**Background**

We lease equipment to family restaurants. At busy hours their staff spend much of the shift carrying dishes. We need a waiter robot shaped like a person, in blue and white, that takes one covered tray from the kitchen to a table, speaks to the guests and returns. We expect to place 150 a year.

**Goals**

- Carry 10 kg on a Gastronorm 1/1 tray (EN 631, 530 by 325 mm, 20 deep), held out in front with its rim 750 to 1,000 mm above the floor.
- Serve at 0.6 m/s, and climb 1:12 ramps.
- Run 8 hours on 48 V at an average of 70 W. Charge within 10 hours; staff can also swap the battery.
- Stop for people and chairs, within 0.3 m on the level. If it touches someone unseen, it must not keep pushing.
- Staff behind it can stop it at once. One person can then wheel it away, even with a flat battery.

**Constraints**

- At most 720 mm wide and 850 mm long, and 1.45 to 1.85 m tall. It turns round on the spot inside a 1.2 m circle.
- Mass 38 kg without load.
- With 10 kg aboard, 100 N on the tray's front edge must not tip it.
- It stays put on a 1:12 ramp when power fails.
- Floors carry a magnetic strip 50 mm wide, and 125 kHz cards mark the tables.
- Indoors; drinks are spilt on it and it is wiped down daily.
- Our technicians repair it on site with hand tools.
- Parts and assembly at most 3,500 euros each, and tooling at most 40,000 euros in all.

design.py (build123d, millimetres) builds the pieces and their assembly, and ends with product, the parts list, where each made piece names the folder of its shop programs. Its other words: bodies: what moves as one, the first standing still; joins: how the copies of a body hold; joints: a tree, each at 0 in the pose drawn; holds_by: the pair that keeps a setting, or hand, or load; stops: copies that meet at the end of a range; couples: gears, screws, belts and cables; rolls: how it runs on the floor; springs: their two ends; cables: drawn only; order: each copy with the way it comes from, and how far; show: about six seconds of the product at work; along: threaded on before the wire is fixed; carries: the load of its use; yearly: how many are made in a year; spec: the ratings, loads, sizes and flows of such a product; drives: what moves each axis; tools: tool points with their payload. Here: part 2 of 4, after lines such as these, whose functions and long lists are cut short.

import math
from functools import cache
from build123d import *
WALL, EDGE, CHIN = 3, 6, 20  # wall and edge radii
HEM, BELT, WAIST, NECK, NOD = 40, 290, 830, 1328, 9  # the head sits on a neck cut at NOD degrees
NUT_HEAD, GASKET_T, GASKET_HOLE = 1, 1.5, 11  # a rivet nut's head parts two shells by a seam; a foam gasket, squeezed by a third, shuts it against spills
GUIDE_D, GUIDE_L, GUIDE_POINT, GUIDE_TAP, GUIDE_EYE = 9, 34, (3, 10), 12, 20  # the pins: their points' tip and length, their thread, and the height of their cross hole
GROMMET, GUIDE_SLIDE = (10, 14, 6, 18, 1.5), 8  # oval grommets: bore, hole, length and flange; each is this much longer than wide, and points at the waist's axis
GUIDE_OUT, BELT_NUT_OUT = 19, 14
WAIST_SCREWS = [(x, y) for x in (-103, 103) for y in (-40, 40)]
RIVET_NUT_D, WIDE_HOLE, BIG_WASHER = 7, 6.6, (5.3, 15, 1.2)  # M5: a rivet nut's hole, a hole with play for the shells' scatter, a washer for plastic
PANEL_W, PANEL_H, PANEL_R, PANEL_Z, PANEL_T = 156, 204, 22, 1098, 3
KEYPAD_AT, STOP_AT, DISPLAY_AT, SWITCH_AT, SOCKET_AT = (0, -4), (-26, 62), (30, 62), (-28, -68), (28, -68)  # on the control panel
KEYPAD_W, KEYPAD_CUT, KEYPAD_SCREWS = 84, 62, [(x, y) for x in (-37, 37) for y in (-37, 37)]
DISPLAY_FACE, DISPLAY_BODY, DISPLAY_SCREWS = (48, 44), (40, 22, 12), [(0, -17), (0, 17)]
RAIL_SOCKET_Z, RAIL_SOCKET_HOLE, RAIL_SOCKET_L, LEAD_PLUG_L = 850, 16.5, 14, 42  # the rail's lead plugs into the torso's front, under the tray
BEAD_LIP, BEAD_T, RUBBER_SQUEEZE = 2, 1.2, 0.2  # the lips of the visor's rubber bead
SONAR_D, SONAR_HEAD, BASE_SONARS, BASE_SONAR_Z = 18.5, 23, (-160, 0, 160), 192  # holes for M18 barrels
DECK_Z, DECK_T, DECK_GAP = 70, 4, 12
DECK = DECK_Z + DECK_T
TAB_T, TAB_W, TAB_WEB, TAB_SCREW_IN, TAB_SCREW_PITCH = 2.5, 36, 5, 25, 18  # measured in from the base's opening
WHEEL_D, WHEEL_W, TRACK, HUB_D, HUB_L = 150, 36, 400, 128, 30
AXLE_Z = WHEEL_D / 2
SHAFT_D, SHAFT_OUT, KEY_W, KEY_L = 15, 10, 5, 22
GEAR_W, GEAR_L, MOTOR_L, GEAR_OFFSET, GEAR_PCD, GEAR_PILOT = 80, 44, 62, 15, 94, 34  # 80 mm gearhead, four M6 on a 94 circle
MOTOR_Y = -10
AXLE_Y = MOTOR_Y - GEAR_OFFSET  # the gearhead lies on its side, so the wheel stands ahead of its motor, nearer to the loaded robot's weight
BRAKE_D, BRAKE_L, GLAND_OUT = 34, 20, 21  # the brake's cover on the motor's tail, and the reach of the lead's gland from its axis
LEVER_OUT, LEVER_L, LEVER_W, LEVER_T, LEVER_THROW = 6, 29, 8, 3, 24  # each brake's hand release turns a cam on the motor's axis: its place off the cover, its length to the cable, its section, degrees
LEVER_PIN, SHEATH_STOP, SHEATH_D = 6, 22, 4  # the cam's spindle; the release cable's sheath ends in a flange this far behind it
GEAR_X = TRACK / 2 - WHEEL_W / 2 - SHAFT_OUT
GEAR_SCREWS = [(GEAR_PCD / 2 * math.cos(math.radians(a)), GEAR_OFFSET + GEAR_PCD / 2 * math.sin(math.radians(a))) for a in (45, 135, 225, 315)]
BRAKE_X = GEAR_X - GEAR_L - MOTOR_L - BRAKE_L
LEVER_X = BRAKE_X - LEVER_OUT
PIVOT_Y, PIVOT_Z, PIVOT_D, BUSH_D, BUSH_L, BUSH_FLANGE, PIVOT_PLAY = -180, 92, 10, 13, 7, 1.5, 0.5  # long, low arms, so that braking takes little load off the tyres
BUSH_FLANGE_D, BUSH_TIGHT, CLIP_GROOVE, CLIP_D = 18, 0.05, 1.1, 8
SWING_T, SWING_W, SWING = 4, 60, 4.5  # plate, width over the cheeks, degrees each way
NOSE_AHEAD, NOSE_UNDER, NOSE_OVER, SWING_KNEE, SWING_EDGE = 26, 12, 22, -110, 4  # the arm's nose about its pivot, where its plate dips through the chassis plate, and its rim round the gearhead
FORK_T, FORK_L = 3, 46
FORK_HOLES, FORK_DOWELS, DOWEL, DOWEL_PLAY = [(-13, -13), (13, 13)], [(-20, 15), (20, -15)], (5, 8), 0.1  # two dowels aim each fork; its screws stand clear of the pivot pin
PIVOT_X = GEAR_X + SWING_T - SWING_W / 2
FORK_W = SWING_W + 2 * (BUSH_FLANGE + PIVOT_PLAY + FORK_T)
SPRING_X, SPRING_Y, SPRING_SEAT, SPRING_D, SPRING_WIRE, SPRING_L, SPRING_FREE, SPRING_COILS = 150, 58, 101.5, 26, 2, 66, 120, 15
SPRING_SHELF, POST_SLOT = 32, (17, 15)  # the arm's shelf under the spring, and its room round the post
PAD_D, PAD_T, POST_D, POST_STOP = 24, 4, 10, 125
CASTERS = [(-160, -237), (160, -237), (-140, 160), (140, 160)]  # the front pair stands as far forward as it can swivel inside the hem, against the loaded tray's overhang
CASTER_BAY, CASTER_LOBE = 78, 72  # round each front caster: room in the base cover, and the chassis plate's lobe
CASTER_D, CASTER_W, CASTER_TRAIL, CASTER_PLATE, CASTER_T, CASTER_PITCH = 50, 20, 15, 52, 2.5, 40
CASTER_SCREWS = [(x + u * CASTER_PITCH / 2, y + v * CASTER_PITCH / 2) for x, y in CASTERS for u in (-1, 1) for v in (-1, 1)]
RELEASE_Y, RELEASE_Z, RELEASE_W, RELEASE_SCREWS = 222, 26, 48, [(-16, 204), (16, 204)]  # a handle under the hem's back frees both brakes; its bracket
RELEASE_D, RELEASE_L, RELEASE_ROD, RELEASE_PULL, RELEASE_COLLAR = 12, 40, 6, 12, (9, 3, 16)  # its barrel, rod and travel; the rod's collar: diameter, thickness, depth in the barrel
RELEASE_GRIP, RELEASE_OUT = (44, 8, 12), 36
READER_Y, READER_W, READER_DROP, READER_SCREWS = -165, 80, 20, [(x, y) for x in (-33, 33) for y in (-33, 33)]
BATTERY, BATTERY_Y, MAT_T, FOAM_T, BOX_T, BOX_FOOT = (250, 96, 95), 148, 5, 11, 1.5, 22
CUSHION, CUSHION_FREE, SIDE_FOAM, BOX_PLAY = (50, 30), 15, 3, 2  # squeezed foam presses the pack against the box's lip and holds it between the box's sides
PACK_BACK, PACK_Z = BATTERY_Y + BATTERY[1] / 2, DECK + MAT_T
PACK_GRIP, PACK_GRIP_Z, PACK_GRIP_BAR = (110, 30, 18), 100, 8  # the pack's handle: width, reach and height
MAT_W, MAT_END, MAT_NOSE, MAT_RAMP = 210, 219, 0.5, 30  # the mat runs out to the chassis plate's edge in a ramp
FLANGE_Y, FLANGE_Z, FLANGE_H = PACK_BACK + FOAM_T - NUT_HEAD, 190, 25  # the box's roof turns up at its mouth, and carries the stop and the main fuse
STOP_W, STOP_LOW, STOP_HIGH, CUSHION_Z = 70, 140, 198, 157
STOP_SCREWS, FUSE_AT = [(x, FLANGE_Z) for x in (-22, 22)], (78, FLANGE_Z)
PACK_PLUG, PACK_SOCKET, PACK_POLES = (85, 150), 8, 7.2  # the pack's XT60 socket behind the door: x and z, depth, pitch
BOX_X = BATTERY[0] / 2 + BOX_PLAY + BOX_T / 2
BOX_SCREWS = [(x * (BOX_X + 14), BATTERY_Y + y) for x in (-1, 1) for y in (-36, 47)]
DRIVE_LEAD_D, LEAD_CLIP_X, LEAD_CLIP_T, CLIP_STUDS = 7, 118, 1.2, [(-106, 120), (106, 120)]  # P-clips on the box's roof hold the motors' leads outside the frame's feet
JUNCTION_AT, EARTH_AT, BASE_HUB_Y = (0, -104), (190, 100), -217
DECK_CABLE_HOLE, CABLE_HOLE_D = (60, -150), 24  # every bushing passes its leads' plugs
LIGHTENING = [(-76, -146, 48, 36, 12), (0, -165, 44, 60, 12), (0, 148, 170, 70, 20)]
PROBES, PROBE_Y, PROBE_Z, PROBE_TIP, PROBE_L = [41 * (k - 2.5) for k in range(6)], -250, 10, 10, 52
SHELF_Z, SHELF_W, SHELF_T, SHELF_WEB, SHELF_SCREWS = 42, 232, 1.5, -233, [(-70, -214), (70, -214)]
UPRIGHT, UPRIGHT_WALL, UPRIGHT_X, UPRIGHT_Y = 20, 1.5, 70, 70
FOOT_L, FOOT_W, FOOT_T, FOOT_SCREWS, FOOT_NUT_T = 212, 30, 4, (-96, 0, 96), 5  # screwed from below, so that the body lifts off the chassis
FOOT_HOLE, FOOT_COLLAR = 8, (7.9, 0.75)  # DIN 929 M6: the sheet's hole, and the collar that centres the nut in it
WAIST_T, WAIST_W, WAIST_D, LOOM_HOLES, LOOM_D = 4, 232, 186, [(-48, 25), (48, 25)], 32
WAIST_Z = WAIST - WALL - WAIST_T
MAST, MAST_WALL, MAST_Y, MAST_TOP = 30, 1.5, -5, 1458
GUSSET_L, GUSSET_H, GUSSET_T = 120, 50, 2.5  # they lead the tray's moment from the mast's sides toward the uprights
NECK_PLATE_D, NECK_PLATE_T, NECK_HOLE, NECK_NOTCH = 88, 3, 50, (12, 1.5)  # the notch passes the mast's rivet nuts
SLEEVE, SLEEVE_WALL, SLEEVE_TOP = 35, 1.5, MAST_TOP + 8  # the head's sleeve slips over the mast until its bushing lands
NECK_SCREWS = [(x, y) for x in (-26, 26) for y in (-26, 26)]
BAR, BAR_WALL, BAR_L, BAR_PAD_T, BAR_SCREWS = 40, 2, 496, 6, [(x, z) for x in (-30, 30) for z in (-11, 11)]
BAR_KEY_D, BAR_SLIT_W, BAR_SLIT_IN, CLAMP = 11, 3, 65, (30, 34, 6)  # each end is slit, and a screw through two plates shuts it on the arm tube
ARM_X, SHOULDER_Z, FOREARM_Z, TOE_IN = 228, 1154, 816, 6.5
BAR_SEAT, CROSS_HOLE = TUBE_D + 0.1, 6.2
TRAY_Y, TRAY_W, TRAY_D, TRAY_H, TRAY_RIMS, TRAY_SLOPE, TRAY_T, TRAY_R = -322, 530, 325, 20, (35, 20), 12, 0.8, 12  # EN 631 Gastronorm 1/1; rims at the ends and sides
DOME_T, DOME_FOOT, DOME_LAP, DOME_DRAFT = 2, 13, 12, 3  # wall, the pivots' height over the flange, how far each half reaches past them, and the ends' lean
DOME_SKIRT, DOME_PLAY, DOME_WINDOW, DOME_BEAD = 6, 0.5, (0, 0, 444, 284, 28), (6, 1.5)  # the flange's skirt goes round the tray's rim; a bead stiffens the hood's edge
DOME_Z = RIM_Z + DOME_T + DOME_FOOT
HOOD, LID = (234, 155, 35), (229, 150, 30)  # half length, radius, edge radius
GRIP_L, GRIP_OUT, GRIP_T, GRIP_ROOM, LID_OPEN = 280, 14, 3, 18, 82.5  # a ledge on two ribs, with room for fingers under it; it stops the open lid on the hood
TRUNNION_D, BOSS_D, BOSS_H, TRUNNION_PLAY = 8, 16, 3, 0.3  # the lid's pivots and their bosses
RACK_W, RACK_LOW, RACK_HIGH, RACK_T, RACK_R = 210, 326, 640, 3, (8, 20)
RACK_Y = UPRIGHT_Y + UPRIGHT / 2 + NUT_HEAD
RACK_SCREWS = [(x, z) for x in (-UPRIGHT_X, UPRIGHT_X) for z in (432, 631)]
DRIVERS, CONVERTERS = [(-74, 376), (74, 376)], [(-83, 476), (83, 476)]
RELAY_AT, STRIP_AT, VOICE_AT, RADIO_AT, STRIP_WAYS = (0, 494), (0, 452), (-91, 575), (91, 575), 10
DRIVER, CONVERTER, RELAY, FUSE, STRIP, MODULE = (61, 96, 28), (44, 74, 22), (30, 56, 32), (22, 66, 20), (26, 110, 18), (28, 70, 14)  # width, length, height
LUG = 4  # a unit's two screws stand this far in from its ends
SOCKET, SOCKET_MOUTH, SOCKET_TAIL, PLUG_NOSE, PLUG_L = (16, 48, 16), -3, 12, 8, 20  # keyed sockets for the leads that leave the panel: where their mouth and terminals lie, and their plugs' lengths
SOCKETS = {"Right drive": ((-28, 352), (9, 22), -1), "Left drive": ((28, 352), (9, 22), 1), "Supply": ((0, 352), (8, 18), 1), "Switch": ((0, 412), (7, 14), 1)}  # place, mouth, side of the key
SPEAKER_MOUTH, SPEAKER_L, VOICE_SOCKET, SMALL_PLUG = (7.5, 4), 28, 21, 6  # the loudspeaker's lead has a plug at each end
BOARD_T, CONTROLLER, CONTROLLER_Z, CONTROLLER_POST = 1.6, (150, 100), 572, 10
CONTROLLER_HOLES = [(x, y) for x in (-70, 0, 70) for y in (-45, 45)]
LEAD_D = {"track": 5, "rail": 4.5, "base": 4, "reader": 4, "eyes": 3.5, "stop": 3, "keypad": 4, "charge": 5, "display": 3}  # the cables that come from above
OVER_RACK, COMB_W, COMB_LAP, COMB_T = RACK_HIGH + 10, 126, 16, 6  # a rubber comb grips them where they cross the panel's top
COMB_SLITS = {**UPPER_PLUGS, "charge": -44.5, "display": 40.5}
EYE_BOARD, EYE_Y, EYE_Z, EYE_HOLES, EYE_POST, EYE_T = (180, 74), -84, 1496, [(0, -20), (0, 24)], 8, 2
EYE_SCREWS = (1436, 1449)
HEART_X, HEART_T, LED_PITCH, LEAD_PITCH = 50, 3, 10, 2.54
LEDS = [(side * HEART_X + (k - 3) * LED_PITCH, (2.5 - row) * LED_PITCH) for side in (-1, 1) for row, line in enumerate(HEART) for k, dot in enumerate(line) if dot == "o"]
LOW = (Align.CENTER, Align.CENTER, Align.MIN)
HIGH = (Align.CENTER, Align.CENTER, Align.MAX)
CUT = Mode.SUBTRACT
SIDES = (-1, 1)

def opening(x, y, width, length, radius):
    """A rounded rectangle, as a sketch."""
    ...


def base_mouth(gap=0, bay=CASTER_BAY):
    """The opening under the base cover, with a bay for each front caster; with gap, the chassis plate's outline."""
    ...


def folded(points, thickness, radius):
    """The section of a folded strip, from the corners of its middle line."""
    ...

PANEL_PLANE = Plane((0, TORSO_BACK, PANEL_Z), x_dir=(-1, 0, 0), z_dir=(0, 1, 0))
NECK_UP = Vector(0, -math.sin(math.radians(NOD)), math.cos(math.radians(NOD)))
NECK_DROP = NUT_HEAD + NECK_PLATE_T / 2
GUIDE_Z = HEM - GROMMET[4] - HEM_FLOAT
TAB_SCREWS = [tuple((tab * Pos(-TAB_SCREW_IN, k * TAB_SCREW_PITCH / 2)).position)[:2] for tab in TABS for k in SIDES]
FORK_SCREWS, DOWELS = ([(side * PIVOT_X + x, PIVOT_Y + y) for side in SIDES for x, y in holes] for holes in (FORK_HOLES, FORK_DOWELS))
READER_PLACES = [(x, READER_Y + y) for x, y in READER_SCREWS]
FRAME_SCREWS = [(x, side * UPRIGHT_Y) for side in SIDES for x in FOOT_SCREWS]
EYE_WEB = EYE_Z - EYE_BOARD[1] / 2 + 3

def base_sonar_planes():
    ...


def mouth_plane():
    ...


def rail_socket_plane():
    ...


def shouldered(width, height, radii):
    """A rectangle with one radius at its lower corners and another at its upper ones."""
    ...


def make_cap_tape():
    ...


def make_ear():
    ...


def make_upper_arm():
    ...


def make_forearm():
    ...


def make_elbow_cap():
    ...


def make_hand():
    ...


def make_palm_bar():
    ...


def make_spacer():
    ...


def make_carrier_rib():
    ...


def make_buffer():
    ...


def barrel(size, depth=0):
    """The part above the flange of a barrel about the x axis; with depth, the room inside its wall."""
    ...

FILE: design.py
def make_hood():
    """The cover's fixed half, about its pivots: a quarter barrel on a flange."""
    outside = [TRAY_W + 2 * (DOME_PLAY + DOME_T), TRAY_D + 2 * (DOME_PLAY + DOME_T), TRAY_R + DOME_PLAY + DOME_T]
    with BuildPart() as part:
        add(barrel(HOOD, -DOME_BEAD[1]).split(Plane.XZ.offset(DOME_LAP - DOME_BEAD[0])))
        add(barrel(HOOD))
        split(bisect_by=Plane.XZ.offset(DOME_LAP), keep=Keep.BOTTOM)
        with Locations(Plane.YZ):
            Cylinder(BOSS_D / 2, 2 * (HOOD[0] + BOSS_H))
            Cylinder(TRUNNION_D / 2 + TRUNNION_PLAY, TRAY_W, mode=CUT)
        add(barrel(HOOD, DOME_T), mode=CUT)
        with BuildSketch(Plane.XY.offset(-DOME_FOOT)):
            RectangleRounded(*outside)
            add(opening(*DOME_WINDOW), mode=CUT)
        extrude(amount=-DOME_T - DOME_SKIRT)
        with BuildSketch(Plane.XY.offset(-DOME_FOOT - DOME_T)):
            RectangleRounded(TRAY_W + 2 * DOME_PLAY, TRAY_D + 2 * DOME_PLAY, TRAY_R + DOME_PLAY)
        extrude(amount=-DOME_SKIRT, mode=CUT)
    return part.part


def make_lid():
    """The half that rolls back inside the hood, on two moulded trunnions."""
    ledge, reach = GRIP_ROOM - DOME_FOOT, LID[1] + GRIP_OUT
    with BuildPart() as part:
        with BuildSketch(Plane.YZ):
            Polygon((-reach, -DOME_FOOT), (0, -DOME_FOOT), (0, 0), (DOME_LAP, 0), (DOME_LAP, reach), (-reach, reach), align=None)
            Circle(DOME_LAP)
        extrude(amount=HOOD[0], both=True)
        add(barrel(LID), mode=Mode.INTERSECT)
        with BuildSketch(Plane.XY.offset(ledge)):
            Rectangle(GRIP_L, reach, align=(Align.CENTER, Align.MAX))
        extrude(amount=GRIP_T)
        with BuildSketch(*[Plane.YZ.offset(side * (GRIP_L - GRIP_T) / 2) for side in SIDES]):
            Polygon((-reach, ledge), (-LID[1] - 3, 1 - DOME_FOOT), (0, 1 - DOME_FOOT), (0, ledge), align=None)
        extrude(amount=GRIP_T / 2, both=True)
        with Locations(Plane.YZ):
            Cylinder(BOSS_D / 2 - 1, 2 * (HOOD[0] - DOME_T - 2 * TRUNNION_PLAY))
            Cylinder(TRUNNION_D / 2, 2 * (HOOD[0] + BOSS_H))
        add(barrel(LID, DOME_T), mode=CUT)
    return part.part


# ---- Chassis ----
def deck_taps():
    """The chassis plate's tapped holes, by thread."""
    return {
        4: TAB_SCREWS + SHELF_SCREWS + BOX_SCREWS + READER_PLACES + RELEASE_SCREWS + [EARTH_AT],
        3: [(JUNCTION_AT[0] + k * (STRIP[1] / 2 - LUG), JUNCTION_AT[1]) for k in SIDES],
    }


def make_chassis_plate():
    inner, arm, outer = LEVER_X - 8, GEAR_X - 5, (TRACK + WHEEL_W) / 2 + 6
    bays = [  # from x to x, from y to y: for the wheel, the motor and the swing arm's plate
        (arm, outer, AXLE_Y - WHEEL_D / 2 - 7, AXLE_Y + WHEEL_D / 2 + 7),
        (inner, TRACK / 2, MOTOR_Y - GEAR_W / 2 - 4, MOTOR_Y + GEAR_W / 2 + SWING_EDGE + 5),
        (arm, GEAR_X + SWING_T + 5, SWING_KNEE - 14, AXLE_Y),
    ]
    with BuildPart() as part:
        with BuildSketch():
            add(base_mouth(DECK_GAP, CASTER_LOBE))
            with Locations((0, SHELF_WEB - 26)):
                RectangleRounded(SHELF_W + 12, 60, 5, mode=CUT)
            for side in SIDES:
                for left, right, front, back in bays:
                    add(opening(side * (left + right) / 2, (front + back) / 2, right - left, back - front, 6), mode=CUT)
                with Locations((side * SPRING_X, SPRING_Y)):
                    Circle(6.6 / 2, mode=CUT)
            for window in LIGHTENING:
                add(opening(*window), mode=CUT)
            with Locations(DECK_CABLE_HOLE):
                Circle(CABLE_HOLE_D / 2, mode=CUT)
            for d, places in {6.6: CASTER_SCREWS + FORK_SCREWS, 7: FRAME_SCREWS, DOWEL[0]: DOWELS, **deck_taps()}.items():
                with Locations(*places):
                    Circle(d / 2, mode=CUT)
        extrude(amount=DECK_T)
    return part.part


def make_cover_tab():
    """Carries a pin that guides the base cover; x = 0 is the edge of the cover's opening."""
    top, foot, web = DECK + TAB_T / 2, GUIDE_Z - TAB_T / 2, -TAB_WEB - TAB_T / 2
    with BuildPart() as part:
        with BuildSketch(Plane.XZ):
            add(folded([(-TAB_SCREW_IN - 9, top), (web, top), (web, foot), (GUIDE_OUT + 10, foot)], TAB_T, TAB_T))
        extrude(amount=TAB_W / 2, both=True)
        with Locations(*[(-TAB_SCREW_IN, k * TAB_SCREW_PITCH / 2, top) for k in SIDES]):
            Cylinder(4.5 / 2, 10, mode=CUT)
        with Locations((GUIDE_OUT, 0, foot)):
            Cylinder(5.3 / 2, 10, mode=CUT)
    return part.part


def make_cover_pin():
    tip, point = GUIDE_POINT
    with BuildPart() as part:
        with BuildSketch(Plane.XZ):
            Polygon((0, 0), (GUIDE_D / 2, 0), (GUIDE_D / 2, GUIDE_L - point), (tip / 2, GUIDE_L), (0, GUIDE_L), align=None)
        revolve(axis=Axis.Z)
        Cylinder(5 / 2, GUIDE_TAP, align=LOW, mode=CUT)
        Cylinder(4.2 / 2, GUIDE_TAP + 3, align=LOW, mode=CUT)
        with Locations(Plane((0, 0, GUIDE_EYE), z_dir=(1, 0, 0))):  # for a pin that holds it while its screw is tightened
            Cylinder(3 / 2, 2 * GUIDE_D, mode=CUT)
    return part.part


def make_sensor_bracket():
    top, shelf = DECK + SHELF_T / 2, SHELF_Z + SHELF_T / 2
    with BuildPart() as part:
        with BuildSketch(Plane.YZ):
            add(folded([(SHELF_SCREWS[0][1] + 9, top), (SHELF_WEB, top), (SHELF_WEB, shelf), (PROBE_Y - 11, shelf)], SHELF_T, SHELF_T))
        extrude(amount=SHELF_W / 2, both=True)
        with Locations(*[(x, y, top) for x, y in SHELF_SCREWS]):
            Cylinder(4.5 / 2, 10, mode=CUT)
        with Locations(*[(x, PROBE_Y, shelf) for x in PROBES]):
            Cylinder(12.5 / 2, 10, mode=CUT)
    return part.part


def make_release_bracket():
    """Hangs under the chassis plate's back edge, and carries the brakes' release handle below the hem."""
    top, web = DECK_Z - TAB_T / 2, RELEASE_Y - TAB_T / 2
    with BuildPart() as part:
        with BuildSketch(Plane.YZ):
            add(folded([(RELEASE_SCREWS[0][1] - 8, top), (web, top), (web, RELEASE_Z - RELEASE_D)], TAB_T, TAB_T))
        extrude(amount=RELEASE_W / 2, both=True)
        fillet(part.edges().filter_by(Axis.Y).group_by(Axis.Z)[0], RELEASE_D)
        with Locations(*[(x, y, top) for x, y in RELEASE_SCREWS]):
            Cylinder(4.5 / 2, 10, mode=CUT)
        with Locations(Plane((0, web, RELEASE_Z), z_dir=BACK)):
            Cylinder((RELEASE_D + 0.5) / 2, 10, mode=CUT)
    return part.part


def make_pivot_fork():
    """About the pivot's middle."""
    floor, ear = DECK - PIVOT_Z + FORK_T / 2, (FORK_W - FORK_T) / 2
    with BuildPart() as part:
        with BuildSketch(Plane.XZ):
            add(folded([(-ear, 15), (-ear, floor), (ear, floor), (ear, 15)], FORK_T, FORK_T))
        extrude(amount=FORK_L / 2, both=True)
        fillet(part.edges().filter_by(Axis.X).group_by(Axis.Z)[-1], 12)
        with Locations(Plane.YZ):
            Cylinder(PIVOT_D / 2, 2 * FORK_W, mode=CUT)
        for holes, d in ((FORK_HOLES, 6.6), (FORK_DOWELS, DOWEL[0] + DOWEL_PLAY)):
            with Locations(*[(x, y, floor) for x, y in holes]):
                Cylinder(d / 2, 10, mode=CUT)
    return part.part


def make_left_swing_arm():
    """The arm on the +x side, in place: a plate for the gearhead, a folded nose for the pivot and a shelf for the spring."""
    outer, inner, nose = GEAR_X + SWING_T / 2, GEAR_X + 1.5 * SWING_T - SWING_W, PIVOT_Y - NOSE_AHEAD
    reach = GEAR_W / 2 + SWING_EDGE
    low, high, front, back = AXLE_Z - reach, AXLE_Z + reach, MOTOR_Y - reach, MOTOR_Y + reach
    under, over, root, tail = PIVOT_Z - NOSE_UNDER, PIVOT_Z + NOSE_OVER, SPRING_SEAT + 10, SPRING_Y + SPRING_SHELF / 2
    with BuildPart() as part:
        with BuildSketch(Plane.XY.offset(under)):
            add(folded([(outer, PIVOT_Y), (outer, nose), (inner, nose), (inner, PIVOT_Y + 17)], SWING_T, SWING_T))
        extrude(amount=over - under)
        with BuildSketch(Plane.YZ.offset(GEAR_X)):
            Polygon((PIVOT_Y, under), (SWING_KNEE, under), (front, low), (back, low), (back, root), (tail, root), (tail, root + 14), (back, root + 22), (front, high), (PIVOT_Y, over), align=None)
            fillet([v for v in vertices() if v.Y in (low, root + 22)], 5)
            with Locations((AXLE_Y, AXLE_Z)):
                Circle(GEAR_PILOT / 2 + 0.15, mode=CUT)
                with Locations(*[(y, x) for x, y in GEAR_SCREWS]):
                    Circle(6.6 / 2, mode=CUT)
        extrude(amount=SWING_T)
        with BuildSketch(Plane.XZ.offset(-tail)):
            add(folded([(outer, root), (outer, SPRING_SEAT - SWING_T / 2), (SPRING_X - SPRING_SHELF / 2, SPRING_SEAT - SWING_T / 2)], SWING_T, SWING_T))
        extrude(amount=SPRING_SHELF)
        with BuildSketch(Plane.XY.offset(SPRING_SEAT)):
            with Locations((SPRING_X, SPRING_Y)):
                SlotOverall(*POST_SLOT, rotation=90)
        extrude(amount=-SWING_T, mode=CUT)
        with Locations(Plane((PIVOT_X, PIVOT_Y, PIVOT_Z), z_dir=(1, 0, 0))):
            Cylinder(BUSH_D / 2, 2 * SWING_W, mode=CUT)
    return part.part


def make_right_swing_arm():
    with BuildPart() as part:
        add(make_left_swing_arm().mirror(Plane.YZ))
    return part.part


def make_bush():
    with BuildPart() as part:
        Cylinder((BUSH_D + BUSH_TIGHT) / 2, BUSH_L, align=HIGH)
        chamfer(part.edges().sort_by(Axis.Z)[0], 0.5)
        Cylinder(BUSH_FLANGE_D / 2, BUSH_FLANGE, align=LOW)
        Cylinder(PIVOT_D / 2, 30, mode=CUT)
    return part.part


PIN_D, PIN_L, PIN_HEAD, CLIP_AT = PIVOT_D - 0.09, 75, (14, 3), FORK_W + 0.4


def make_pivot_pin():
    with BuildPart() as part:
        Cylinder(PIN_D / 2, PIN_L, align=HIGH)
        chamfer(part.edges().sort_by(Axis.Z)[0], 0.8)
        Cylinder(PIN_HEAD[0] / 2, PIN_HEAD[1], align=LOW)
        with BuildSketch(Plane.XY.offset(-CLIP_AT)):  # groove for a DIN 6799 clip, size 8
            Circle(PIVOT_D)
            Circle(CLIP_D / 2, mode=CUT)
        extrude(amount=-CLIP_GROOVE, mode=CUT)
    return part.part


POST_L, POST_GUIDE, POST_HEAD, POST_TAP = SPRING_SEAT + SPRING_L - DECK, 20, (SPRING_D, 6), 16


def make_spring_post():
    """Guides the spring, seats its top, and carries the bump pad under its shoulder."""
    with BuildPart() as part:
        Cylinder(POST_D / 2, POST_L, align=LOW)
        chamfer(part.edges().sort_by(Axis.Z)[0], 0.5)
        with Locations((0, 0, POST_L)):
            Cylinder(POST_GUIDE / 2, POST_L + DECK - POST_STOP, align=HIGH)
            Cylinder(POST_HEAD[0] / 2, POST_HEAD[1], align=LOW)
        with Locations(Plane((0, 0, POST_L + POST_HEAD[1] / 2), z_dir=(1, 0, 0))):  # for a pin that holds it while its screw is tightened
            Cylinder(3 / 2, 2 * POST_HEAD[0], mode=CUT)
        Cylinder(6 / 2, POST_TAP, align=LOW, mode=CUT)
        Cylinder(5 / 2, POST_TAP + 4, align=LOW, mode=CUT)
    return part.part


def make_spring():
    with BuildPart() as part:
        Cylinder(SPRING_D / 2, SPRING_L, align=LOW)
        Cylinder(SPRING_D / 2 - SPRING_WIRE, SPRING_L, align=LOW, mode=CUT)
    return part.part


def rubber_pad(d):
    with BuildPart() as part:
        Cylinder(d / 2, PAD_T, align=LOW)
        Cylinder(POST_D / 2 + 0.25, PAD_T, align=LOW, mode=CUT)
    return part.part


def make_stop_pad():
    return rubber_pad(PAD_D)


def make_bump_pad():
    return rubber_pad(POST_GUIDE)


HUB_BOSS, HUB_RIM, HUB_WEB, HUB_FILLET, KEYWAY_TO = 34, 5, 6, 4, SHAFT_D / 2 + 2.3


def make_hub():
    """A dish that opens outward; z = 0 is the face on the shaft's shoulder."""
    with BuildPart() as part:
        with BuildSketch(Plane.XZ):
            Polygon((SHAFT_D / 2, 0), (HUB_D / 2, 0), (HUB_D / 2, WHEEL_W), (HUB_D / 2 - HUB_RIM, WHEEL_W), (HUB_D / 2 - HUB_RIM, HUB_WEB), (HUB_BOSS / 2, HUB_WEB), (HUB_BOSS / 2, HUB_L), (SHAFT_D / 2, HUB_L), align=None)
            fillet([v for v in vertices() if v.Y == HUB_WEB], HUB_FILLET)
            chamfer([v for v in vertices() if v.X == SHAFT_D / 2], 0.5)
        revolve(axis=Axis.Z)
        Box(KEYWAY_TO, KEY_W, HUB_L, align=(Align.MIN, Align.CENTER, Align.MIN), mode=CUT)  # DIN 6885 keyway
    return part.part


def make_tyre():
    with BuildPart() as part:
        Cylinder(WHEEL_D / 2, WHEEL_W, align=LOW)
        fillet(part.edges().filter_by(GeomType.CIRCLE), 6)
        Cylinder(HUB_D / 2, WHEEL_W, align=LOW, mode=CUT)
    return part.part


BOX_TOP, BOX_LIP = MAT_T + BATTERY[2] + BOX_PLAY + BOX_T / 2, 60
ROOF_Z = DECK + BOX_TOP + BOX_T / 2
FUSE_SCREWS = [(FUSE_AT[0] + k * (FUSE[1] / 2 - LUG), FUSE_AT[1]) for k in SIDES]


def make_battery_box():
    """A top hat over the pack, with a lip down its front and a flange up from its mouth; the pack slides in from behind. z = 0 is the chassis plate."""
    front, rear = -(BATTERY[1] + BOX_T) / 2, FLANGE_Y - BATTERY_Y - BOX_T / 2
    with BuildPart() as part:
        with BuildSketch(Plane.XZ.offset(BATTERY[1] / 2 - 3)):
            add(folded([(-BOX_X - BOX_FOOT, BOX_T / 2), (-BOX_X, BOX_T / 2), (-BOX_X, BOX_TOP), (BOX_X, BOX_TOP), (BOX_X, BOX_T / 2), (BOX_X + BOX_FOOT, BOX_T / 2)], BOX_T, BOX_T))
        extrude(amount=-BATTERY[1] - 2)
        with BuildSketch(Plane.YZ):
            add(folded([(front, BOX_TOP - BOX_LIP), (front, BOX_TOP), (rear, BOX_TOP), (rear, BOX_TOP + FLANGE_H)], BOX_T, BOX_T))
        extrude(amount=BOX_X - 12, both=True)
        fillet(part.edges().filter_by(Axis.Y).group_by(Axis.Z)[-1], 4)
        with Locations(*[(x, y - BATTERY_Y, 0) for x, y in BOX_SCREWS]):
            Cylinder(5 / 2, 10, mode=CUT)
        with Locations(*[(x, y - BATTERY_Y, BOX_TOP) for x, y in CLIP_STUDS]):
            Cylinder(4 / 2, 10, mode=CUT)
        for places, d in ((STOP_SCREWS, RIVET_NUT_D), (FUSE_SCREWS, 3.4)):
            with Locations(*[Plane((x, rear, z - DECK), z_dir=BACK) for x, z in places]):
                Cylinder(d / 2, 10, mode=CUT)
    return part.part


def make_battery_stop():
    """A plate that hangs behind the pack, screwed on through the battery door. Flat: x and y are the robot's x and z."""
    with BuildPart() as part:
        with BuildSketch():
            add(opening(0, (STOP_LOW + STOP_HIGH) / 2, STOP_W, STOP_HIGH - STOP_LOW, 6))
            with Locations(*STOP_SCREWS):
                Circle(5.5 / 2, mode=CUT)
        extrude(amount=TAB_T)
    return part.part


def make_battery_mat():
    """A slide for the pack, about the pack's middle."""
    front, end = -BATTERY[1] / 2, MAT_END - BATTERY_Y
    with BuildPart() as part:
        with BuildSketch(Plane.YZ):
            Polygon((front, 0), (end, 0), (end, MAT_NOSE), (end - (MAT_T - MAT_NOSE) / math.tan(math.radians(MAT_RAMP)), MAT_T), (front, MAT_T), align=None)
        extrude(amount=MAT_W / 2, both=True)
    return part.part


def make_battery_pad():
    with BuildPart() as part:
        with BuildSketch():
            RectangleRounded(60, 60, 5)
        extrude(amount=SIDE_FOAM)
    return part.part


def make_battery_cushion():
    with BuildPart() as part:
        with BuildSketch():
            RectangleRounded(*CUSHION, 5)
        extrude(amount=CUSHION_FREE)
    return part.part


# ---- Frame ----
UPRIGHT_L, MAST_L = WAIST_Z - DECK - FOOT_T, MAST_TOP - WAIST_Z - WAIST_T


def square_tube(size, wall, length):
    with BuildPart() as part:
        with BuildSketch():
            RectangleRounded(size, size, 1.5 * wall)
            RectangleRounded(size - 2 * wall, size - 2 * wall, wall / 2, mode=CUT)
        extrude(amount=length)
    return part.part


def make_upright():
    with BuildPart() as part:
        add(square_tube(UPRIGHT, UPRIGHT_WALL, UPRIGHT_L))
        with Locations(*[Plane((0, 0, z - DECK - FOOT_T), z_dir=(0, 1, 0)) for _, z in RACK_SCREWS[:2]]):
            Cylinder(RIVET_NUT_D / 2, UPRIGHT, align=LOW, mode=CUT)
    return part.part


def make_foot_bar():
    with BuildPart() as part:
        with BuildSketch():
            RectangleRounded(FOOT_L, FOOT_W, 4)
            with Locations(*[(x, 0) for x in FOOT_SCREWS]):
                Circle(FOOT_HOLE / 2, mode=CUT)
        extrude(amount=FOOT_T)
    return part.part


def make_waist_plate():
    with BuildPart() as part:
        with BuildSketch():
            RectangleRounded(WAIST_W, WAIST_D, 44)
            with Locations(*WAIST_SCREWS):
                Circle(6 / 2, mode=CUT)
            with Locations(*LOOM_HOLES):
                Circle(LOOM_D / 2, mode=CUT)
            with Locations((0, MAST_Y)):  # the head's cables enter the mast here
                Circle(CABLE_HOLE_D / 2, mode=CUT)
        extrude(amount=WAIST_T)
    return part.part


def make_mast():
    with BuildPart() as part:
        add(square_tube(MAST, MAST_WALL, MAST_L))
        with Locations(*[Plane((0, 0, z - WAIST_Z - WAIST_T), z_dir=(0, -1, 0)) for z in EYE_SCREWS]):
            Cylinder(RIVET_NUT_D / 2, MAST, align=LOW, mode=CUT)
    return part.part


def make_gusset():
    foot, top = GUSSET_L / 2, MAST / 2 - 5
    with BuildPart() as part:
        with BuildSketch():
            Polygon((-foot, 0), (foot, 0), (foot, 5), (top, GUSSET_H), (-top, GUSSET_H), (-foot, 5), align=None)
        extrude(amount=GUSSET_T)
    return part.part


def make_neck_plate():
    """Lies under the head, and steadies the sleeve's foot on the mast."""
    long = (MAST + 0.5) / math.cos(math.radians(NOD)) + NECK_PLATE_T * math.tan(math.radians(NOD))
    with BuildPart() as part:
        with BuildSketch():
            Circle(NECK_PLATE_D / 2)
            RectangleRounded(MAST + 0.5, long, 2, mode=CUT)
            with Locations((0, -long / 2)):
                RectangleRounded(NECK_NOTCH[0], 2 * NECK_NOTCH[1], 1, mode=CUT)
            with Locations(*NECK_SCREWS):
                Circle(5.5 / 2, mode=CUT)
        extrude(amount=NECK_PLATE_T)
    return part.part


SLEEVE_Z = NECK - NECK_DROP + NECK_PLATE_T / 2 / math.cos(math.radians(NOD))


def make_neck_sleeve():
    """z = 0 is the middle of its mitred foot. The eye bracket's screws clamp it to the mast."""
    with BuildPart() as part:
        with Locations((0, 0, -10)):
            add(square_tube(SLEEVE, SLEEVE_WALL, SLEEVE_TOP - SLEEVE_Z + 10))
        split(bisect_by=Plane((0, 0, 0), z_dir=NECK_UP))
        with Locations(*[Plane((0, 0, z - SLEEVE_Z), z_dir=FRONT) for z in EYE_SCREWS]):
            Cylinder(5.5 / 2, SLEEVE, align=LOW, mode=CUT)
    return part.part


def make_shoulder_pad():
    with BuildPart() as part:
        with BuildSketch():
            RectangleRounded(84, BAR, 4)
            with Locations(*BAR_SCREWS):
                Circle(6 / 2, mode=CUT)
        extrude(amount=BAR_PAD_T)
    return part.part


def make_shoulder_bar():
    """About its middle."""
    with BuildPart() as part:
        add(Plane.YZ.offset(-BAR_L / 2).location * square_tube(BAR, BAR_WALL, BAR_L))
        with Locations(*[(side * ARM_X, 0, 0) for side in SIDES]):
            Cylinder(BAR_SEAT / 2, 2 * BAR, mode=CUT)
            with Locations(Plane.XZ):
                Cylinder(6.6 / 2, 2 * BAR, mode=CUT)
        with BuildSketch():
            with Locations(*[(side * BAR_L / 2, 0) for side in SIDES]):
                SlotCenterToCenter(2 * (BAR_L / 2 - ARM_X + BAR_SLIT_IN), BAR_SLIT_W)
        extrude(amount=BAR, both=True, mode=CUT)
        with Locations(*[Plane((x, 0, z), z_dir=(0, -1, 0)) for x, z in BAR_SCREWS]):
            Cylinder(6.6 / 2, BAR, align=LOW, mode=CUT)
            Cylinder(BAR_KEY_D / 2, BAR, align=HIGH, mode=CUT)
    return part.part


def clamp_plate(hole):
    """Leads the clamp screw's pull into the bar's top and bottom walls."""
    with BuildPart() as part:
        with BuildSketch():
            RectangleRounded(*CLAMP[:2], 3)
            Circle(hole / 2, mode=CUT)
        extrude(amount=CLAMP[2])
    return part.part


def make_clamp_plate():
    return clamp_plate(6.6)


def make_clamp_nut_plate():
    return clamp_plate(6)

# ---- Electrics ----
RACK_UNITS = [(at, size, False) for places, size in ((DRIVERS, DRIVER), (CONVERTERS, CONVERTER), ([VOICE_AT, RADIO_AT], MODULE), ([place for place, _, _ in SOCKETS.values()], SOCKET)) for at in places] + [(STRIP_AT, STRIP, True), (RELAY_AT, RELAY, True)]
UNIT_SCREWS = [(x + k * (size[1] / 2 - LUG) * level, z + k * (size[1] / 2 - LUG) * (not level)) for (x, z), size, level in RACK_UNITS for k in SIDES]
CONTROLLER_POSTS = [(x, CONTROLLER_Z + z) for x, z in CONTROLLER_HOLES]


def make_electronics_panel():
    """Flat: x and y are the robot's x and z."""
    with BuildPart() as part:
        with BuildSketch():
            with Locations((0, (RACK_LOW + RACK_HIGH) / 2)):
                add(shouldered(RACK_W, RACK_HIGH - RACK_LOW, RACK_R))
            for places, d in ((RACK_SCREWS, WIDE_HOLE), (UNIT_SCREWS, 3), (CONTROLLER_POSTS, 4.2)):
                with Locations(*places):
                    Circle(d / 2, mode=CUT)
        extrude(amount=RACK_T)
    return part.part


def make_cable_comb():
    """Flat, as the panel lies. Each cable is pushed down its slit into a hole that is a little tight."""
    low, high = RACK_HIGH - COMB_LAP, OVER_RACK + 8
    with BuildPart() as part:
        with BuildSketch():
            add(opening(0, (low + high) / 2, COMB_W, high - low, 3))
            for name, d in LEAD_D.items():
                with Locations((COMB_SLITS[name], OVER_RACK)):
                    Circle((d - RUBBER_SQUEEZE) / 2, mode=CUT)
                    Rectangle(d / 2, 10, align=(Align.CENTER, Align.MIN), mode=CUT)
        extrude(amount=COMB_T)
    return part.part


def circuit_board(size, holes):
    with BuildPart() as part:
        with BuildSketch():
            RectangleRounded(*size, 3)
            with Locations(*holes):
                Circle(3.2 / 2, mode=CUT)
        extrude(amount=BOARD_T)
    return part.part


def make_controller_board():
    return circuit_board(CONTROLLER, CONTROLLER_HOLES)


def make_eye_board():
    with BuildPart() as part:
        add(circuit_board(EYE_BOARD, EYE_HOLES))
        with Locations(*[(x + k * LEAD_PITCH / 2, y) for x, y in LEDS for k in SIDES]):
            Cylinder(0.9 / 2, 10, mode=CUT)
    return part.part


def make_heart():
    """A red plate that holds one eye's LEDs in line and spreads their light."""
    with BuildPart() as part:
        with BuildSketch():
            with BuildLine():
                lobe = ThreePointArc((0, 23), (21, 31.5), (37, 15))
                mirror([lobe, ThreePointArc((37, 15), (26.5, -11), (0, -34))], Plane.YZ)
            make_face()
            with Locations(*[(x - HEART_X, y) for x, y in LEDS if x > 0]):
                Circle(5.1 / 2, mode=CUT)
        extrude(amount=HEART_T)
    return part.part


def make_eye_bracket():
    back, front = MAST_Y - (SLEEVE + EYE_T) / 2, EYE_Y + EYE_POST - EYE_T / 2
    with BuildPart() as part:
        with BuildSketch(Plane.YZ):
            add(folded([(back, EYE_SCREWS[0] - 8), (back, EYE_WEB), (front, EYE_WEB), (front, EYE_Z + EYE_HOLES[1][1] + 9)], EYE_T, EYE_T))
        extrude(amount=MAST / 2 - 3, both=True)
        with Locations(*[Plane((0, back, z), z_dir=(0, 1, 0)) for z in EYE_SCREWS]):
            Cylinder(5.5 / 2, 10, mode=CUT)
        with Locations(*[Plane((0, front, EYE_Z + z), z_dir=(0, 1, 0)) for _, z in EYE_HOLES]):
            Cylinder(4.2 / 2, 10, mode=CUT)
    return part.part


# ---- Standard parts and bought units ----
HEADS = {"ISO4762": {3: (5.5, 3), 4: (7, 4), 5: (8.5, 5), 6: (10, 6)}, "ISO7380": {3: (5.7, 1.65), 4: (7.6, 2.2), 5: (9.5, 2.75), 6: (10.5, 3.3)}, "ISO4017": {6: (10, 4)}}
READER_T, RIVET_NUT_L, SONAR_L, LAMP_L, LUG_T, PACK_PLUG_L = 16, 12, 30, 16, 2, 16
LOCK_T, SOFT_T = {4: 1.2, 6: 1.6}, 1.5  # spring washers, and rubber washers under nuts on curved walls
PANEL_UNITS = {"Stop button": (STOP_AT, 22, 45), "Main switch": (SWITCH_AT, 19, 34), "Charge socket": (SOCKET_AT, 16, 22)}  # place, thread, length behind the bezel


@cache
def screw(standard, d, length):
    across, high = HEADS[standard][d]
    with BuildPart() as part:
        Cylinder(across / 2, high, align=LOW)
        if standard != "ISO4762":
            fillet(part.edges().sort_by(Axis.Z)[-1], 0.8 * high)
        Cylinder(d / 2, length, align=HIGH)
        with BuildSketch(Plane.XY.offset(high)):
            RegularPolygon(0.33 * d, 6, major_radius=False)
        extrude(amount=-high / 2, mode=CUT)
    return part.part


@cache
def hexagon_bolt(d, length):
    flats, high = HEADS["ISO4017"][d]
    with BuildPart() as part:
        with BuildSketch():
            RegularPolygon(flats / 2, 6, major_radius=False)
        extrude(amount=high)
        Cylinder(d / 2, length, align=HIGH)
    return part.part


@cache
def ring(bore, outside, thickness):
    with BuildPart() as part:
        Cylinder(outside / 2, thickness, align=LOW)
        Cylinder(bore / 2, thickness, align=LOW, mode=CUT)
    return part.part


@cache
def nut(d, flats, thickness):
    with BuildPart() as part:
        with BuildSketch():
            RegularPolygon(flats / 2, 6, major_radius=False)
            Circle(d / 2, mode=CUT)
        extrude(amount=thickness)
    return part.part


@cache
def sleeve(bore, d, length, flange, thickness):
    """A rivet nut or a snap bushing: its flange lies on z = 0."""
    with BuildPart() as part:
        Cylinder(flange / 2, thickness, align=LOW)
        Cylinder(d / 2, length, align=HIGH)
        Cylinder(bore / 2, 4 * length, mode=CUT)
    return part.part


def make_cover_grommet():
    """Its flange lies on z = 0."""
    bore, hole, length, flange, thickness = GROMMET
    with BuildPart() as part:
        for width, low, high, mode in ((flange, 0, thickness, Mode.ADD), (hole, -length, 0, Mode.ADD), (bore, -length, thickness, CUT)):
            with BuildSketch(Plane.XY.offset(low)):
                SlotCenterToCenter(GUIDE_SLIDE, width)
            extrude(amount=high - low, mode=mode)
    return part.part


def make_dowel():
    with BuildPart() as part:
        Cylinder(DOWEL[0] / 2, DOWEL[1], align=LOW)
        chamfer(part.edges().filter_by(GeomType.CIRCLE), 0.5)
    return part.part


def make_clip_stud():
    with BuildPart() as part:
        Cylinder(4 / 2, 10, align=LOW)
    return part.part


def make_lead_clip():
    """A P-clip about its stud; the lead runs along y."""
    reach, radius = LEAD_CLIP_X - CLIP_STUDS[1][0], DRIVE_LEAD_D / 2 + LEAD_CLIP_T
    with BuildPart() as part:
        with BuildSketch(Plane.XZ):
            with Locations((-5, 0)):
                Rectangle(reach + 5, 2 * LEAD_CLIP_T, align=Align.MIN)
            with Locations((reach, radius)):
                Circle(radius)
                Circle(DRIVE_LEAD_D / 2, mode=CUT)
        extrude(amount=5, both=True)
        Cylinder(4.3 / 2, 10, mode=CUT)
    return part.part


def keyed(mouth, key=1, more=0):
    """A plug's nose, with one corner cut off."""
    with BuildSketch() as sketch:
        Rectangle(mouth[0] + more, mouth[1] + more)
        chamfer(vertices().sort_by_distance((key * mouth[0], mouth[1], 0))[0], mouth[0] / 4)
    return sketch.sketch


def with_socket(body, place, mouth, key=1, depth=SMALL_PLUG):
    with BuildPart() as part:
        add(body)
        with BuildSketch(Plane(place)):
            add(keyed(mouth, key))
        extrude(amount=-depth, mode=CUT)
    return part.part


def keyed_plug(mouth, key=1, nose=SMALL_PLUG, length=SMALL_PLUG):
    """z = 0 is the socket's mouth."""
    with BuildPart() as part:
        add(block(mouth[0] + 3, mouth[1] + 3, length, 1))
        with BuildSketch():
            add(keyed(mouth, key, 0.04))
        extrude(amount=0.5 - nose)
    return part.part


def panel_socket(name):
    return with_socket(lugged(SOCKET), (0, SOCKET_MOUTH, SOCKET[2]), *SOCKETS[name][1:], PLUG_NOSE)


def panel_plug(name):
    return keyed_plug(*SOCKETS[name][1:], PLUG_NOSE, PLUG_L)


def tube_insert(width, height, wall, bore=0):
    """A ribbed plug for the end of a tube; its flange lies on z = 0."""
    with BuildPart() as part:
        add(block(width, height, 1, 2))
        with BuildSketch():
            RectangleRounded(width - 2 * wall, height - 2 * wall, 1)
        extrude(amount=-8)
        if bore:
            Cylinder(bore / 2, 20, mode=CUT)
    return part.part


def make_battery():
    with BuildPart() as part:
        add(block(*BATTERY, 6))
        with BuildSketch(Plane.XY.offset(PACK_GRIP_Z - PACK_Z)):
            with Locations((0, BATTERY[1] / 2)):
                RectangleRounded(PACK_GRIP[0], 2 * PACK_GRIP[1], PACK_GRIP_BAR + 4)
                RectangleRounded(PACK_GRIP[0] - 2 * PACK_GRIP_BAR, 2 * (PACK_GRIP[1] - PACK_GRIP_BAR), 4, mode=CUT)
        extrude(amount=PACK_GRIP[2])
        with Locations((PACK_PLUG[0], BATTERY[1] / 2, PACK_PLUG[1] - PACK_Z)):
            Box(13, 2 * PACK_SOCKET, 6, mode=CUT)
    return part.part


def make_battery_plug():
    with BuildPart() as part:
        Box(16, 8, PACK_PLUG_L, align=LOW)
        Box(13.04, 6.04, 7.5, align=HIGH)
        with GridLocations(PACK_POLES, 0, 2, 1):
            Cylinder(3.2 / 2, 4 * PACK_PLUG_L, mode=CUT)
    return part.part


def make_foot_nut():
    with BuildPart() as part:
        add(nut(6, 11, FOOT_NUT_T))
        with Locations((0, 0, -FOOT_COLLAR[1])):
            add(ring(6, *FOOT_COLLAR))
    return part.part


def make_rail_socket():
    """IEC 61076-2-101 M12 socket on an M16 panel thread; its flange lies on z = 0."""
    with BuildPart() as part:
        with BuildSketch():
            RegularPolygon(19 / 2, 6, major_radius=False)
        extrude(amount=4)
        Cylinder(15 / 2, 12, align=LOW)
        Cylinder(16 / 2, RAIL_SOCKET_L, align=HIGH)
        with Locations((0, 0, 4)):
            Cylinder(12 / 2, 8, align=LOW, mode=CUT)
    return part.part


def make_rail_lead_plug():
    """z = 0 is the socket's mouth."""
    with BuildPart() as part:
        Cylinder(15 / 2, 10, align=LOW)
        Cylinder(11 / 2, LEAD_PLUG_L, align=LOW)
        chamfer(part.edges().sort_by(Axis.Z)[-1], 2)
        Cylinder(12 / 2, 7, align=HIGH)
    return part.part


def make_earth_lug():
    with BuildPart() as part:
        with BuildSketch():
            with Locations((-5, 0)):
                SlotCenterToCenter(10, 8)
            Circle(4.3 / 2, mode=CUT)
        extrude(amount=0.8)
        with Locations((-10, 0, 0)):
            Cylinder(4.6 / 2, 8, align=LOW)
            Cylinder(3.2 / 2, 8, align=LOW, mode=CUT)
    return part.part


def make_clip():
    with BuildPart() as part:
        add(ring(8, 16, 1))
        Box(10, 7, 4, align=(Align.MIN, Align.CENTER, Align.CENTER), mode=CUT)
    return part.part


def make_gearmotor():
    """z is the output shaft and z = 0 the gearhead's face."""
    with BuildPart() as part:
        with BuildSketch():
            add(opening(0, GEAR_OFFSET, GEAR_W, GEAR_W, 4))
        extrude(amount=-GEAR_L - 8)
        with Locations((0, GEAR_OFFSET, -GEAR_L)):
            Cylinder(GEAR_W / 2 - 1, MOTOR_L, align=HIGH)
        chamfer(part.edges().sort_by(Axis.Z)[0], 4)
        with Locations((0, GEAR_OFFSET, -GEAR_L - MOTOR_L)):
            Cylinder(BRAKE_D / 2, BRAKE_L, align=HIGH)
        with Locations(Plane((0, GEAR_OFFSET, -GEAR_L - MOTOR_L - BRAKE_L / 2), z_dir=(0, 1, 0))):
            Cylinder(6, GLAND_OUT, align=LOW)
        with Locations((0, GEAR_OFFSET, BRAKE_X - GEAR_X)):  # the release cam's spindle, and an angle that stops the cable's sheath on either hand
            Cylinder(LEVER_PIN, LEVER_OUT - LEVER_T / 2 - 0.1, align=HIGH)
            Cylinder(LEVER_PIN / 2, LEVER_OUT + LEVER_T, align=HIGH)
            Box(2 * (LEVER_L + SHEATH_D), SHEATH_STOP, 2, align=(Align.CENTER, Align.MIN, Align.MAX))
            with Locations((0, SHEATH_STOP)):
                Box(2 * (LEVER_L + SHEATH_D), 2, LEVER_OUT + SHEATH_D, align=(Align.CENTER, Align.MIN, Align.MAX))
        with Locations(*[Plane((k * LEVER_L, GEAR_OFFSET + SHEATH_STOP, LEVER_X - GEAR_X), z_dir=(0, 1, 0)) for k in SIDES]):
            Cylinder(SHEATH_D / 2, 6, mode=CUT)
        Cylinder(GEAR_PILOT / 2, SWING_T - 1, align=LOW)
        Cylinder(20.06 / 2, 60, mode=CUT)
        with Locations(*GEAR_SCREWS):
            Cylinder(6 / 2, 14, align=HIGH, mode=CUT)
    return part.part


def make_brake_lever():
    """About its spindle. The release cable's wire pulls its tip, and the brake's springs turn it back."""
    with BuildPart() as part:
        with BuildSketch():
            Circle(LEVER_PIN + 1)
            with Locations((LEVER_L / 2, 0)):
                SlotCenterToCenter(LEVER_L, LEVER_W)
            Circle((LEVER_PIN + 0.1) / 2, mode=CUT)
        extrude(amount=LEVER_T / 2, both=True)
    return part.part


def make_release_barrel():
    """Its flange lies on z = 0."""
    d, thickness, depth = RELEASE_COLLAR
    with BuildPart() as part:
        Cylinder(RELEASE_D / 2 + 2, 2, align=LOW)
        Cylinder(RELEASE_D / 2, RELEASE_L, align=HIGH)
        with Locations((0, 0, -depth - thickness)):
            Cylinder(d / 2 + 0.05, thickness + RELEASE_PULL, align=LOW, mode=CUT)
            Cylinder(RELEASE_ROD / 2 + 0.05, RELEASE_L, align=LOW, mode=CUT)
    return part.part


def make_release_handle():
    """Pushed in; z = 0 is its barrel's flange."""
    d, thickness, depth = RELEASE_COLLAR
    with BuildPart() as part:
        with Locations((0, 0, -depth)):
            Cylinder(d / 2, thickness, align=HIGH)
            Cylinder(RELEASE_ROD / 2, depth + RELEASE_OUT, align=LOW)
        with Locations((0, 0, RELEASE_OUT)):
            add(block(*RELEASE_GRIP))
    return part.part


def make_output_shaft():
    end = SHAFT_OUT + HUB_L - 2
    with BuildPart() as part:
        with Locations((0, 0, SHAFT_OUT)):
            Cylinder(20 / 2, SHAFT_OUT + 29.9, align=HIGH)
        Cylinder((SHAFT_D - 0.02) / 2, end, align=LOW)
        chamfer(part.edges().sort_by(Axis.Z)[-1], 0.5)
        with Locations(KEY_PLACE):
            add(make_key(), mode=CUT)
        with Locations((0, 0, end)):
            Cylinder(6 / 2, 16, align=HIGH, mode=CUT)
    return part.part


KEY_PLACE = Plane((SHAFT_D / 2 - 3, 0, SHAFT_OUT + 3 + KEY_L / 2), x_dir=(0, 0, 1), z_dir=(1, 0, 0)).location


def make_key():
    with BuildPart() as part:
        with BuildSketch():
            SlotOverall(KEY_L, KEY_W)
        extrude(amount=KEY_W)
    return part.part


def make_caster_plate():
    with BuildPart() as part:
        with BuildSketch():
            RectangleRounded(CASTER_PLATE, CASTER_PLATE, 6)
            with GridLocations(CASTER_PITCH, CASTER_PITCH, 2, 2):
                Circle(6.6 / 2, mode=CUT)
        extrude(amount=-CASTER_T)
        Cylinder(19, 10, align=HIGH)
        with Locations((0, 0, -CASTER_T)):
            Cylinder(12.1 / 2, 10, align=HIGH, mode=CUT)
    return part.part


def make_caster_fork():
    axle = (CASTER_TRAIL, CASTER_D / 2 - DECK_Z)
    with BuildPart() as part:
        with Locations((0, 0, -10)):
            Cylinder(19, 4, align=HIGH)
            Cylinder(12 / 2, 7, align=LOW)
        with BuildSketch(*[Plane.YZ.offset(side * (CASTER_W / 2 + 1.5)) for side in SIDES]):
            Polygon((-13, -12), (axle[0] - 7, axle[1] - 4), (axle[0] + 8, axle[1]), (14, -12), align=None)
            with Locations(axle):
                Circle(8)
        extrude(amount=1.25, both=True)
        with Locations(Plane((0, *axle), z_dir=(1, 0, 0))):
            Cylinder(8 / 2, CASTER_W + 10)
    return part.part


def make_caster_wheel():
    with BuildPart() as part:
        Cylinder(CASTER_D / 2, CASTER_W)
        fillet(part.edges().filter_by(GeomType.CIRCLE), 4)
        Cylinder(8.1 / 2, CASTER_W, mode=CUT)
    return part.part


def make_probe():
    with BuildPart() as part:
        Cylinder(12 / 2, PROBE_L, align=LOW)
    return part.part


def make_probe_tip():
    with BuildPart() as part:
        Cylinder(5.4, PROBE_TIP, align=HIGH)
        fillet(part.edges().sort_by(Axis.Z)[0], 1)
    return part.part


def make_sonar():
    with BuildPart() as part:
        Cylinder(SONAR_HEAD / 2, 4, align=LOW)
        fillet(part.edges().sort_by(Axis.Z)[-1], 2.5)
        with Locations((0, 0, 3)):
            add(ring(13, 15, 2), mode=CUT)
        Cylinder(18 / 2, SONAR_L, align=HIGH)
    return part.part


def make_mouth_light():
    with BuildPart() as part:
        Cylinder(6.5, 1.5, align=LOW)
        with Locations((0, 0, 1.5)):
            Sphere(3.5)
        Cylinder(8 / 2, LAMP_L, align=HIGH)
    return part.part


def make_led():
    with BuildPart() as part:
        Cylinder(2.5, 8.6, align=LOW)
        fillet(part.edges().sort_by(Axis.Z)[-1], 2.4)
        Cylinder(2.9, 1, align=LOW)
        with GridLocations(LEAD_PITCH, 0, 2, 1):
            Box(0.5, 0.5, 4, align=HIGH)
    return part.part


def make_speaker():
    with BuildPart() as part:
        with BuildSketch(Plane.XZ):
            Polygon((21, 0), (25, 0), (25, 3), (15, 11), (15, 21), (0, 21), (0, 8), (8, 8), align=None)
        revolve(axis=Axis.Z)
        with Locations((0, 0, SPEAKER_L)):
            Box(SPEAKER_MOUTH[0] + 3, SPEAKER_MOUTH[1] + 3, 8, align=HIGH)
    return with_socket(part.part, (0, 0, SPEAKER_L), SPEAKER_MOUTH)


def block(width, length, height, radius=3, holes=(), d=0):
    with BuildPart() as part:
        with BuildSketch():
            RectangleRounded(width, length, radius)
            if holes:
                with Locations(*holes):
                    Circle(d / 2, mode=CUT)
        extrude(amount=height)
    return part.part


def lugged(size, fins=0, screws=0):
    """A cased unit with a screw lug at each end; a heat sink has fins, and a terminal strip two rows of screws."""
    width, length, height = size
    with BuildPart() as part:
        add(block(width, length, LUG_T, 2, [(0, k * (length / 2 - LUG)) for k in SIDES], 3.4))
        add(block(width, length - 4 * LUG, height, 2))
        with Locations((0, 0, height)):
            if fins:
                with GridLocations(width / (fins + 1), 0, fins, 1):
                    Box(3, length, 6, align=HIGH, mode=CUT)
            if screws:
                with GridLocations(width / 2, (length - 4 * LUG) / screws, 2, screws):
                    Cylinder(3, 3, align=HIGH, mode=CUT)
    return part.part


def make_keypad():
    with BuildPart() as part:
        add(block(KEYPAD_W, KEYPAD_W, LUG_T, 5, KEYPAD_SCREWS, 3.4))
        Box(KEYPAD_CUT - 3, KEYPAD_CUT - 3, 12, align=HIGH)
        with BuildSketch(Plane.XY.offset(LUG_T)):
            with GridLocations(16, 16, 4, 4):
                RectangleRounded(12, 12, 2)
        extrude(amount=2)
    return part.part


def make_display():
    with BuildPart() as part:
        add(block(*DISPLAY_FACE, LUG_T, 4, DISPLAY_SCREWS, 3.4))
        Box(*DISPLAY_BODY, align=HIGH)
        with Locations((0, 0, LUG_T)):
            Box(DISPLAY_BODY[0] - 4, DISPLAY_BODY[1] - 4, 0.5, align=HIGH, mode=CUT)
    return part.part


def panel_unit(name):
    _, d, length = PANEL_UNITS[name]
    with BuildPart() as part:
        Cylinder(d / 2 + 3, 2, align=LOW)
        Cylinder(d / 2, length, align=HIGH)
        if name == "Stop button":
            Cylinder(d / 2, 16, align=LOW)
            with Locations((0, 0, 16)):
                Cylinder(20, 11, align=LOW)
            fillet(part.edges().sort_by(Axis.Z)[-1], 8)
        elif name == "Main switch":
            Cylinder(d / 2 - 2, 5, align=LOW)
        else:
            Cylinder(d / 2, 8, align=LOW)
            Cylinder(d / 2 - 2, 8, align=LOW, mode=CUT)
    return part.part


def at(point, up=(0, 0, 1), along=None):
    """A place whose z points up that way."""
    return Plane(point, x_dir=along, z_dir=up).location


def on(places, z, up=(0, 0, 1)):
    return [at((p[0], p[1], z), up) for p in places]


def on_face(plane, places, out=0):
    return [plane.location * Pos(x, y, out) for x, y in places]


def on_rack(places, out=0):
    return [at((x, RACK_Y + RACK_T + out, z), BACK, (-1, 0, 0)) for x, z in places]


def on_flange(places, out=0):
    return [at((x, FLANGE_Y + out, z), BACK, (-1, 0, 0)) for x, z in places]


UP, DOWN, BACK, FRONT = (0, 0, 1), (0, 0, -1), (0, 1, 0), (0, -1, 0)
MOTORS = [at((side * GEAR_X, AXLE_Y, AXLE_Z), (side, 0, 0), (0, 0, -side)) for side in SIDES]
RELEASE = at((0, RELEASE_Y, RELEASE_Z), BACK, (1, 0, 0))
EYE_PLANE = Plane((0, EYE_Y, EYE_Z), x_dir=(1, 0, 0), z_dir=FRONT)
DOME = Pos(0, TRAY_Y, DOME_Z)
PANEL_FACE = NUT_HEAD + PANEL_T
READER_Z = DECK_Z - READER_DROP - READER_T

if __name__ == "__main__":
    rivet_nut, bush, sonar, led = sleeve(5, RIVET_NUT_D, RIVET_NUT_L, 10, NUT_HEAD), make_bush(), make_sonar(), make_led()
    caster_plate, caster_fork, caster_wheel, probe, probe_tip = make_caster_plate(), make_caster_fork(), make_caster_wheel(), make_probe(), make_probe_tip()
    gearmotor, output_shaft, key, hub, tyre = make_gearmotor(), make_output_shaft(), make_key(), make_hub(), make_tyre()
    pivot_fork, pivot_pin, clip, spring, spring_post, stop_pad = make_pivot_fork(), make_pivot_pin(), make_clip(), make_spring(), make_spring_post(), make_stop_pad()
    cover_tab, cover_pin, upright, foot_bar, foot_nut, ear, spacer, buffer = make_cover_tab(), make_cover_pin(), make_upright(), make_foot_bar(), make_foot_nut(), make_ear(), make_spacer(), make_buffer()
    upper_arm, forearm, elbow_cap, hand, palm_bar, heart = make_upper_arm(), make_forearm(), make_elbow_cap(), make_hand(), make_palm_bar(), make_heart()
    driver, converter, module, strip = lugged(DRIVER, fins=8), lugged(CONVERTER, fins=6), lugged(MODULE), lugged(STRIP, screws=STRIP_WAYS)
    big_washer, lock_4, lock_6, lock_nut, rib, gusset = ring(*BIG_WASHER), ring(4.1, 7, LOCK_T[4]), ring(6.1, 9.9, LOCK_T[6]), nut(6, 10, 7), make_carrier_rib(), make_gusset()
    battery_pad, springs = make_battery_pad(), [(side * SPRING_X, SPRING_Y) for side in SIDES]
    cap_tape, rear_plate, nut_plate = make_cap_tape(), make_clamp_plate(), make_clamp_nut_plate()
    dowel, bump_pad, brake_lever, grommet, clip_stud, lead_clip, speaker_plug = make_dowel(), make_bump_pad(), make_brake_lever(), make_cover_grommet(), make_clip_stud(), make_lead_clip(), keyed_plug(SPEAKER_MOUTH)
    sockets, mouth = {name: on_rack([place])[0] for name, (place, _, _) in SOCKETS.items()}, Pos(0, SOCKET_MOUTH, SOCKET[2])
    inside = [p.location * Pos(0, 0, RUBBER_SQUEEZE - WALL) * Rot(180, 0, 0) for p in (*base_sonar_planes(), mouth_plane(), rail_socket_plane())]
    eye_nuts = [at((0, MAST_Y - MAST / 2, z), FRONT) for z in EYE_SCREWS]
    pins = [at((side * (PIVOT_X + FORK_W / 2), PIVOT_Y, PIVOT_Z), (side, 0, 0), DOWN) for side in SIDES]
    units = {name: on_face(PANEL_PLANE, [place], PANEL_FACE)[0] for name, (place, _, _) in PANEL_UNITS.items()}
    behind = Pos(0, 0, -PANEL_T) * Rot(180, 0, 0)
    assembly = Compound(children=[
        Pos(0, 0, DECK_Z) * make_chassis_plate(),  # Chassis plate-1
        *[p * caster_plate for p in on(CASTERS, DECK_Z)],  # Caster plate
        *[Pos(x, y, DECK_Z) * caster_fork for x, y in CASTERS],  # Caster fork
        *[at((x, y + CASTER_TRAIL, CASTER_D / 2), (1, 0, 0)) * caster_wheel for x, y in CASTERS],  # Caster wheel
        *[p * screw("ISO7380", 6, 16) for p in on(CASTER_SCREWS, DECK)],  # Caster screw
        *[p * lock_nut for p in on(CASTER_SCREWS, DECK_Z - CASTER_T, DOWN)],  # Caster nut
        *[p * dowel for p in on(DOWELS, DECK_Z)],  # Fork dowel
        *[Pos(side * PIVOT_X, PIVOT_Y, PIVOT_Z) * pivot_fork for side in SIDES],  # Pivot fork
        *[p * screw("ISO4762", 6, 16) for p in on(FORK_SCREWS, DECK + FORK_T)],  # Fork screw
        *[p * lock_nut for p in on(FORK_SCREWS, DECK_Z, DOWN)],  # Fork nut
        make_right_swing_arm(),  # Right swing arm-1
        make_left_swing_arm(),  # Left swing arm-1
        *[at((side * PIVOT_X + k * SWING_W / 2, PIVOT_Y, PIVOT_Z), (k, 0, 0)) * bush for side in SIDES for k in SIDES],  # Bush
        *[p * pivot_pin for p in pins],  # Pivot pin
        *[p * Pos(0, 0, -CLIP_AT - 1.05) * clip for p in pins],  # Pin clip
        *[p * stop_pad for p in on(springs, DECK)],  # Stop pad
        *[p * spring for p in on(springs, SPRING_SEAT)],  # Spring
        *[p * spring_post for p in on(springs, DECK)],  # Spring post
        *[p * bump_pad for p in on(springs, POST_STOP - PAD_T)],  # Bump pad
        *[p * lock_6 for p in on(springs, DECK_Z, DOWN)],  # Post lock washer
        *[p * screw("ISO4762", 6, 16) for p in on(springs, DECK_Z - LOCK_T[6], DOWN)],  # Post screw
        *[m * gearmotor for m in MOTORS],  # Gearmotor
        *[m * output_shaft for m in MOTORS],  # Output shaft
        *[at((side * LEVER_X, MOTOR_Y, AXLE_Z), (side, 0, 0), DOWN) * brake_lever for side in SIDES],  # Brake lever
        *[m * p * screw("ISO7380", 6, 16) for m in MOTORS for p in on(GEAR_SCREWS, SWING_T)],  # Motor screw
        *[m * KEY_PLACE * key for m in MOTORS],  # Key
        *[m * Pos(0, 0, SHAFT_OUT) * hub for m in MOTORS],  # Hub
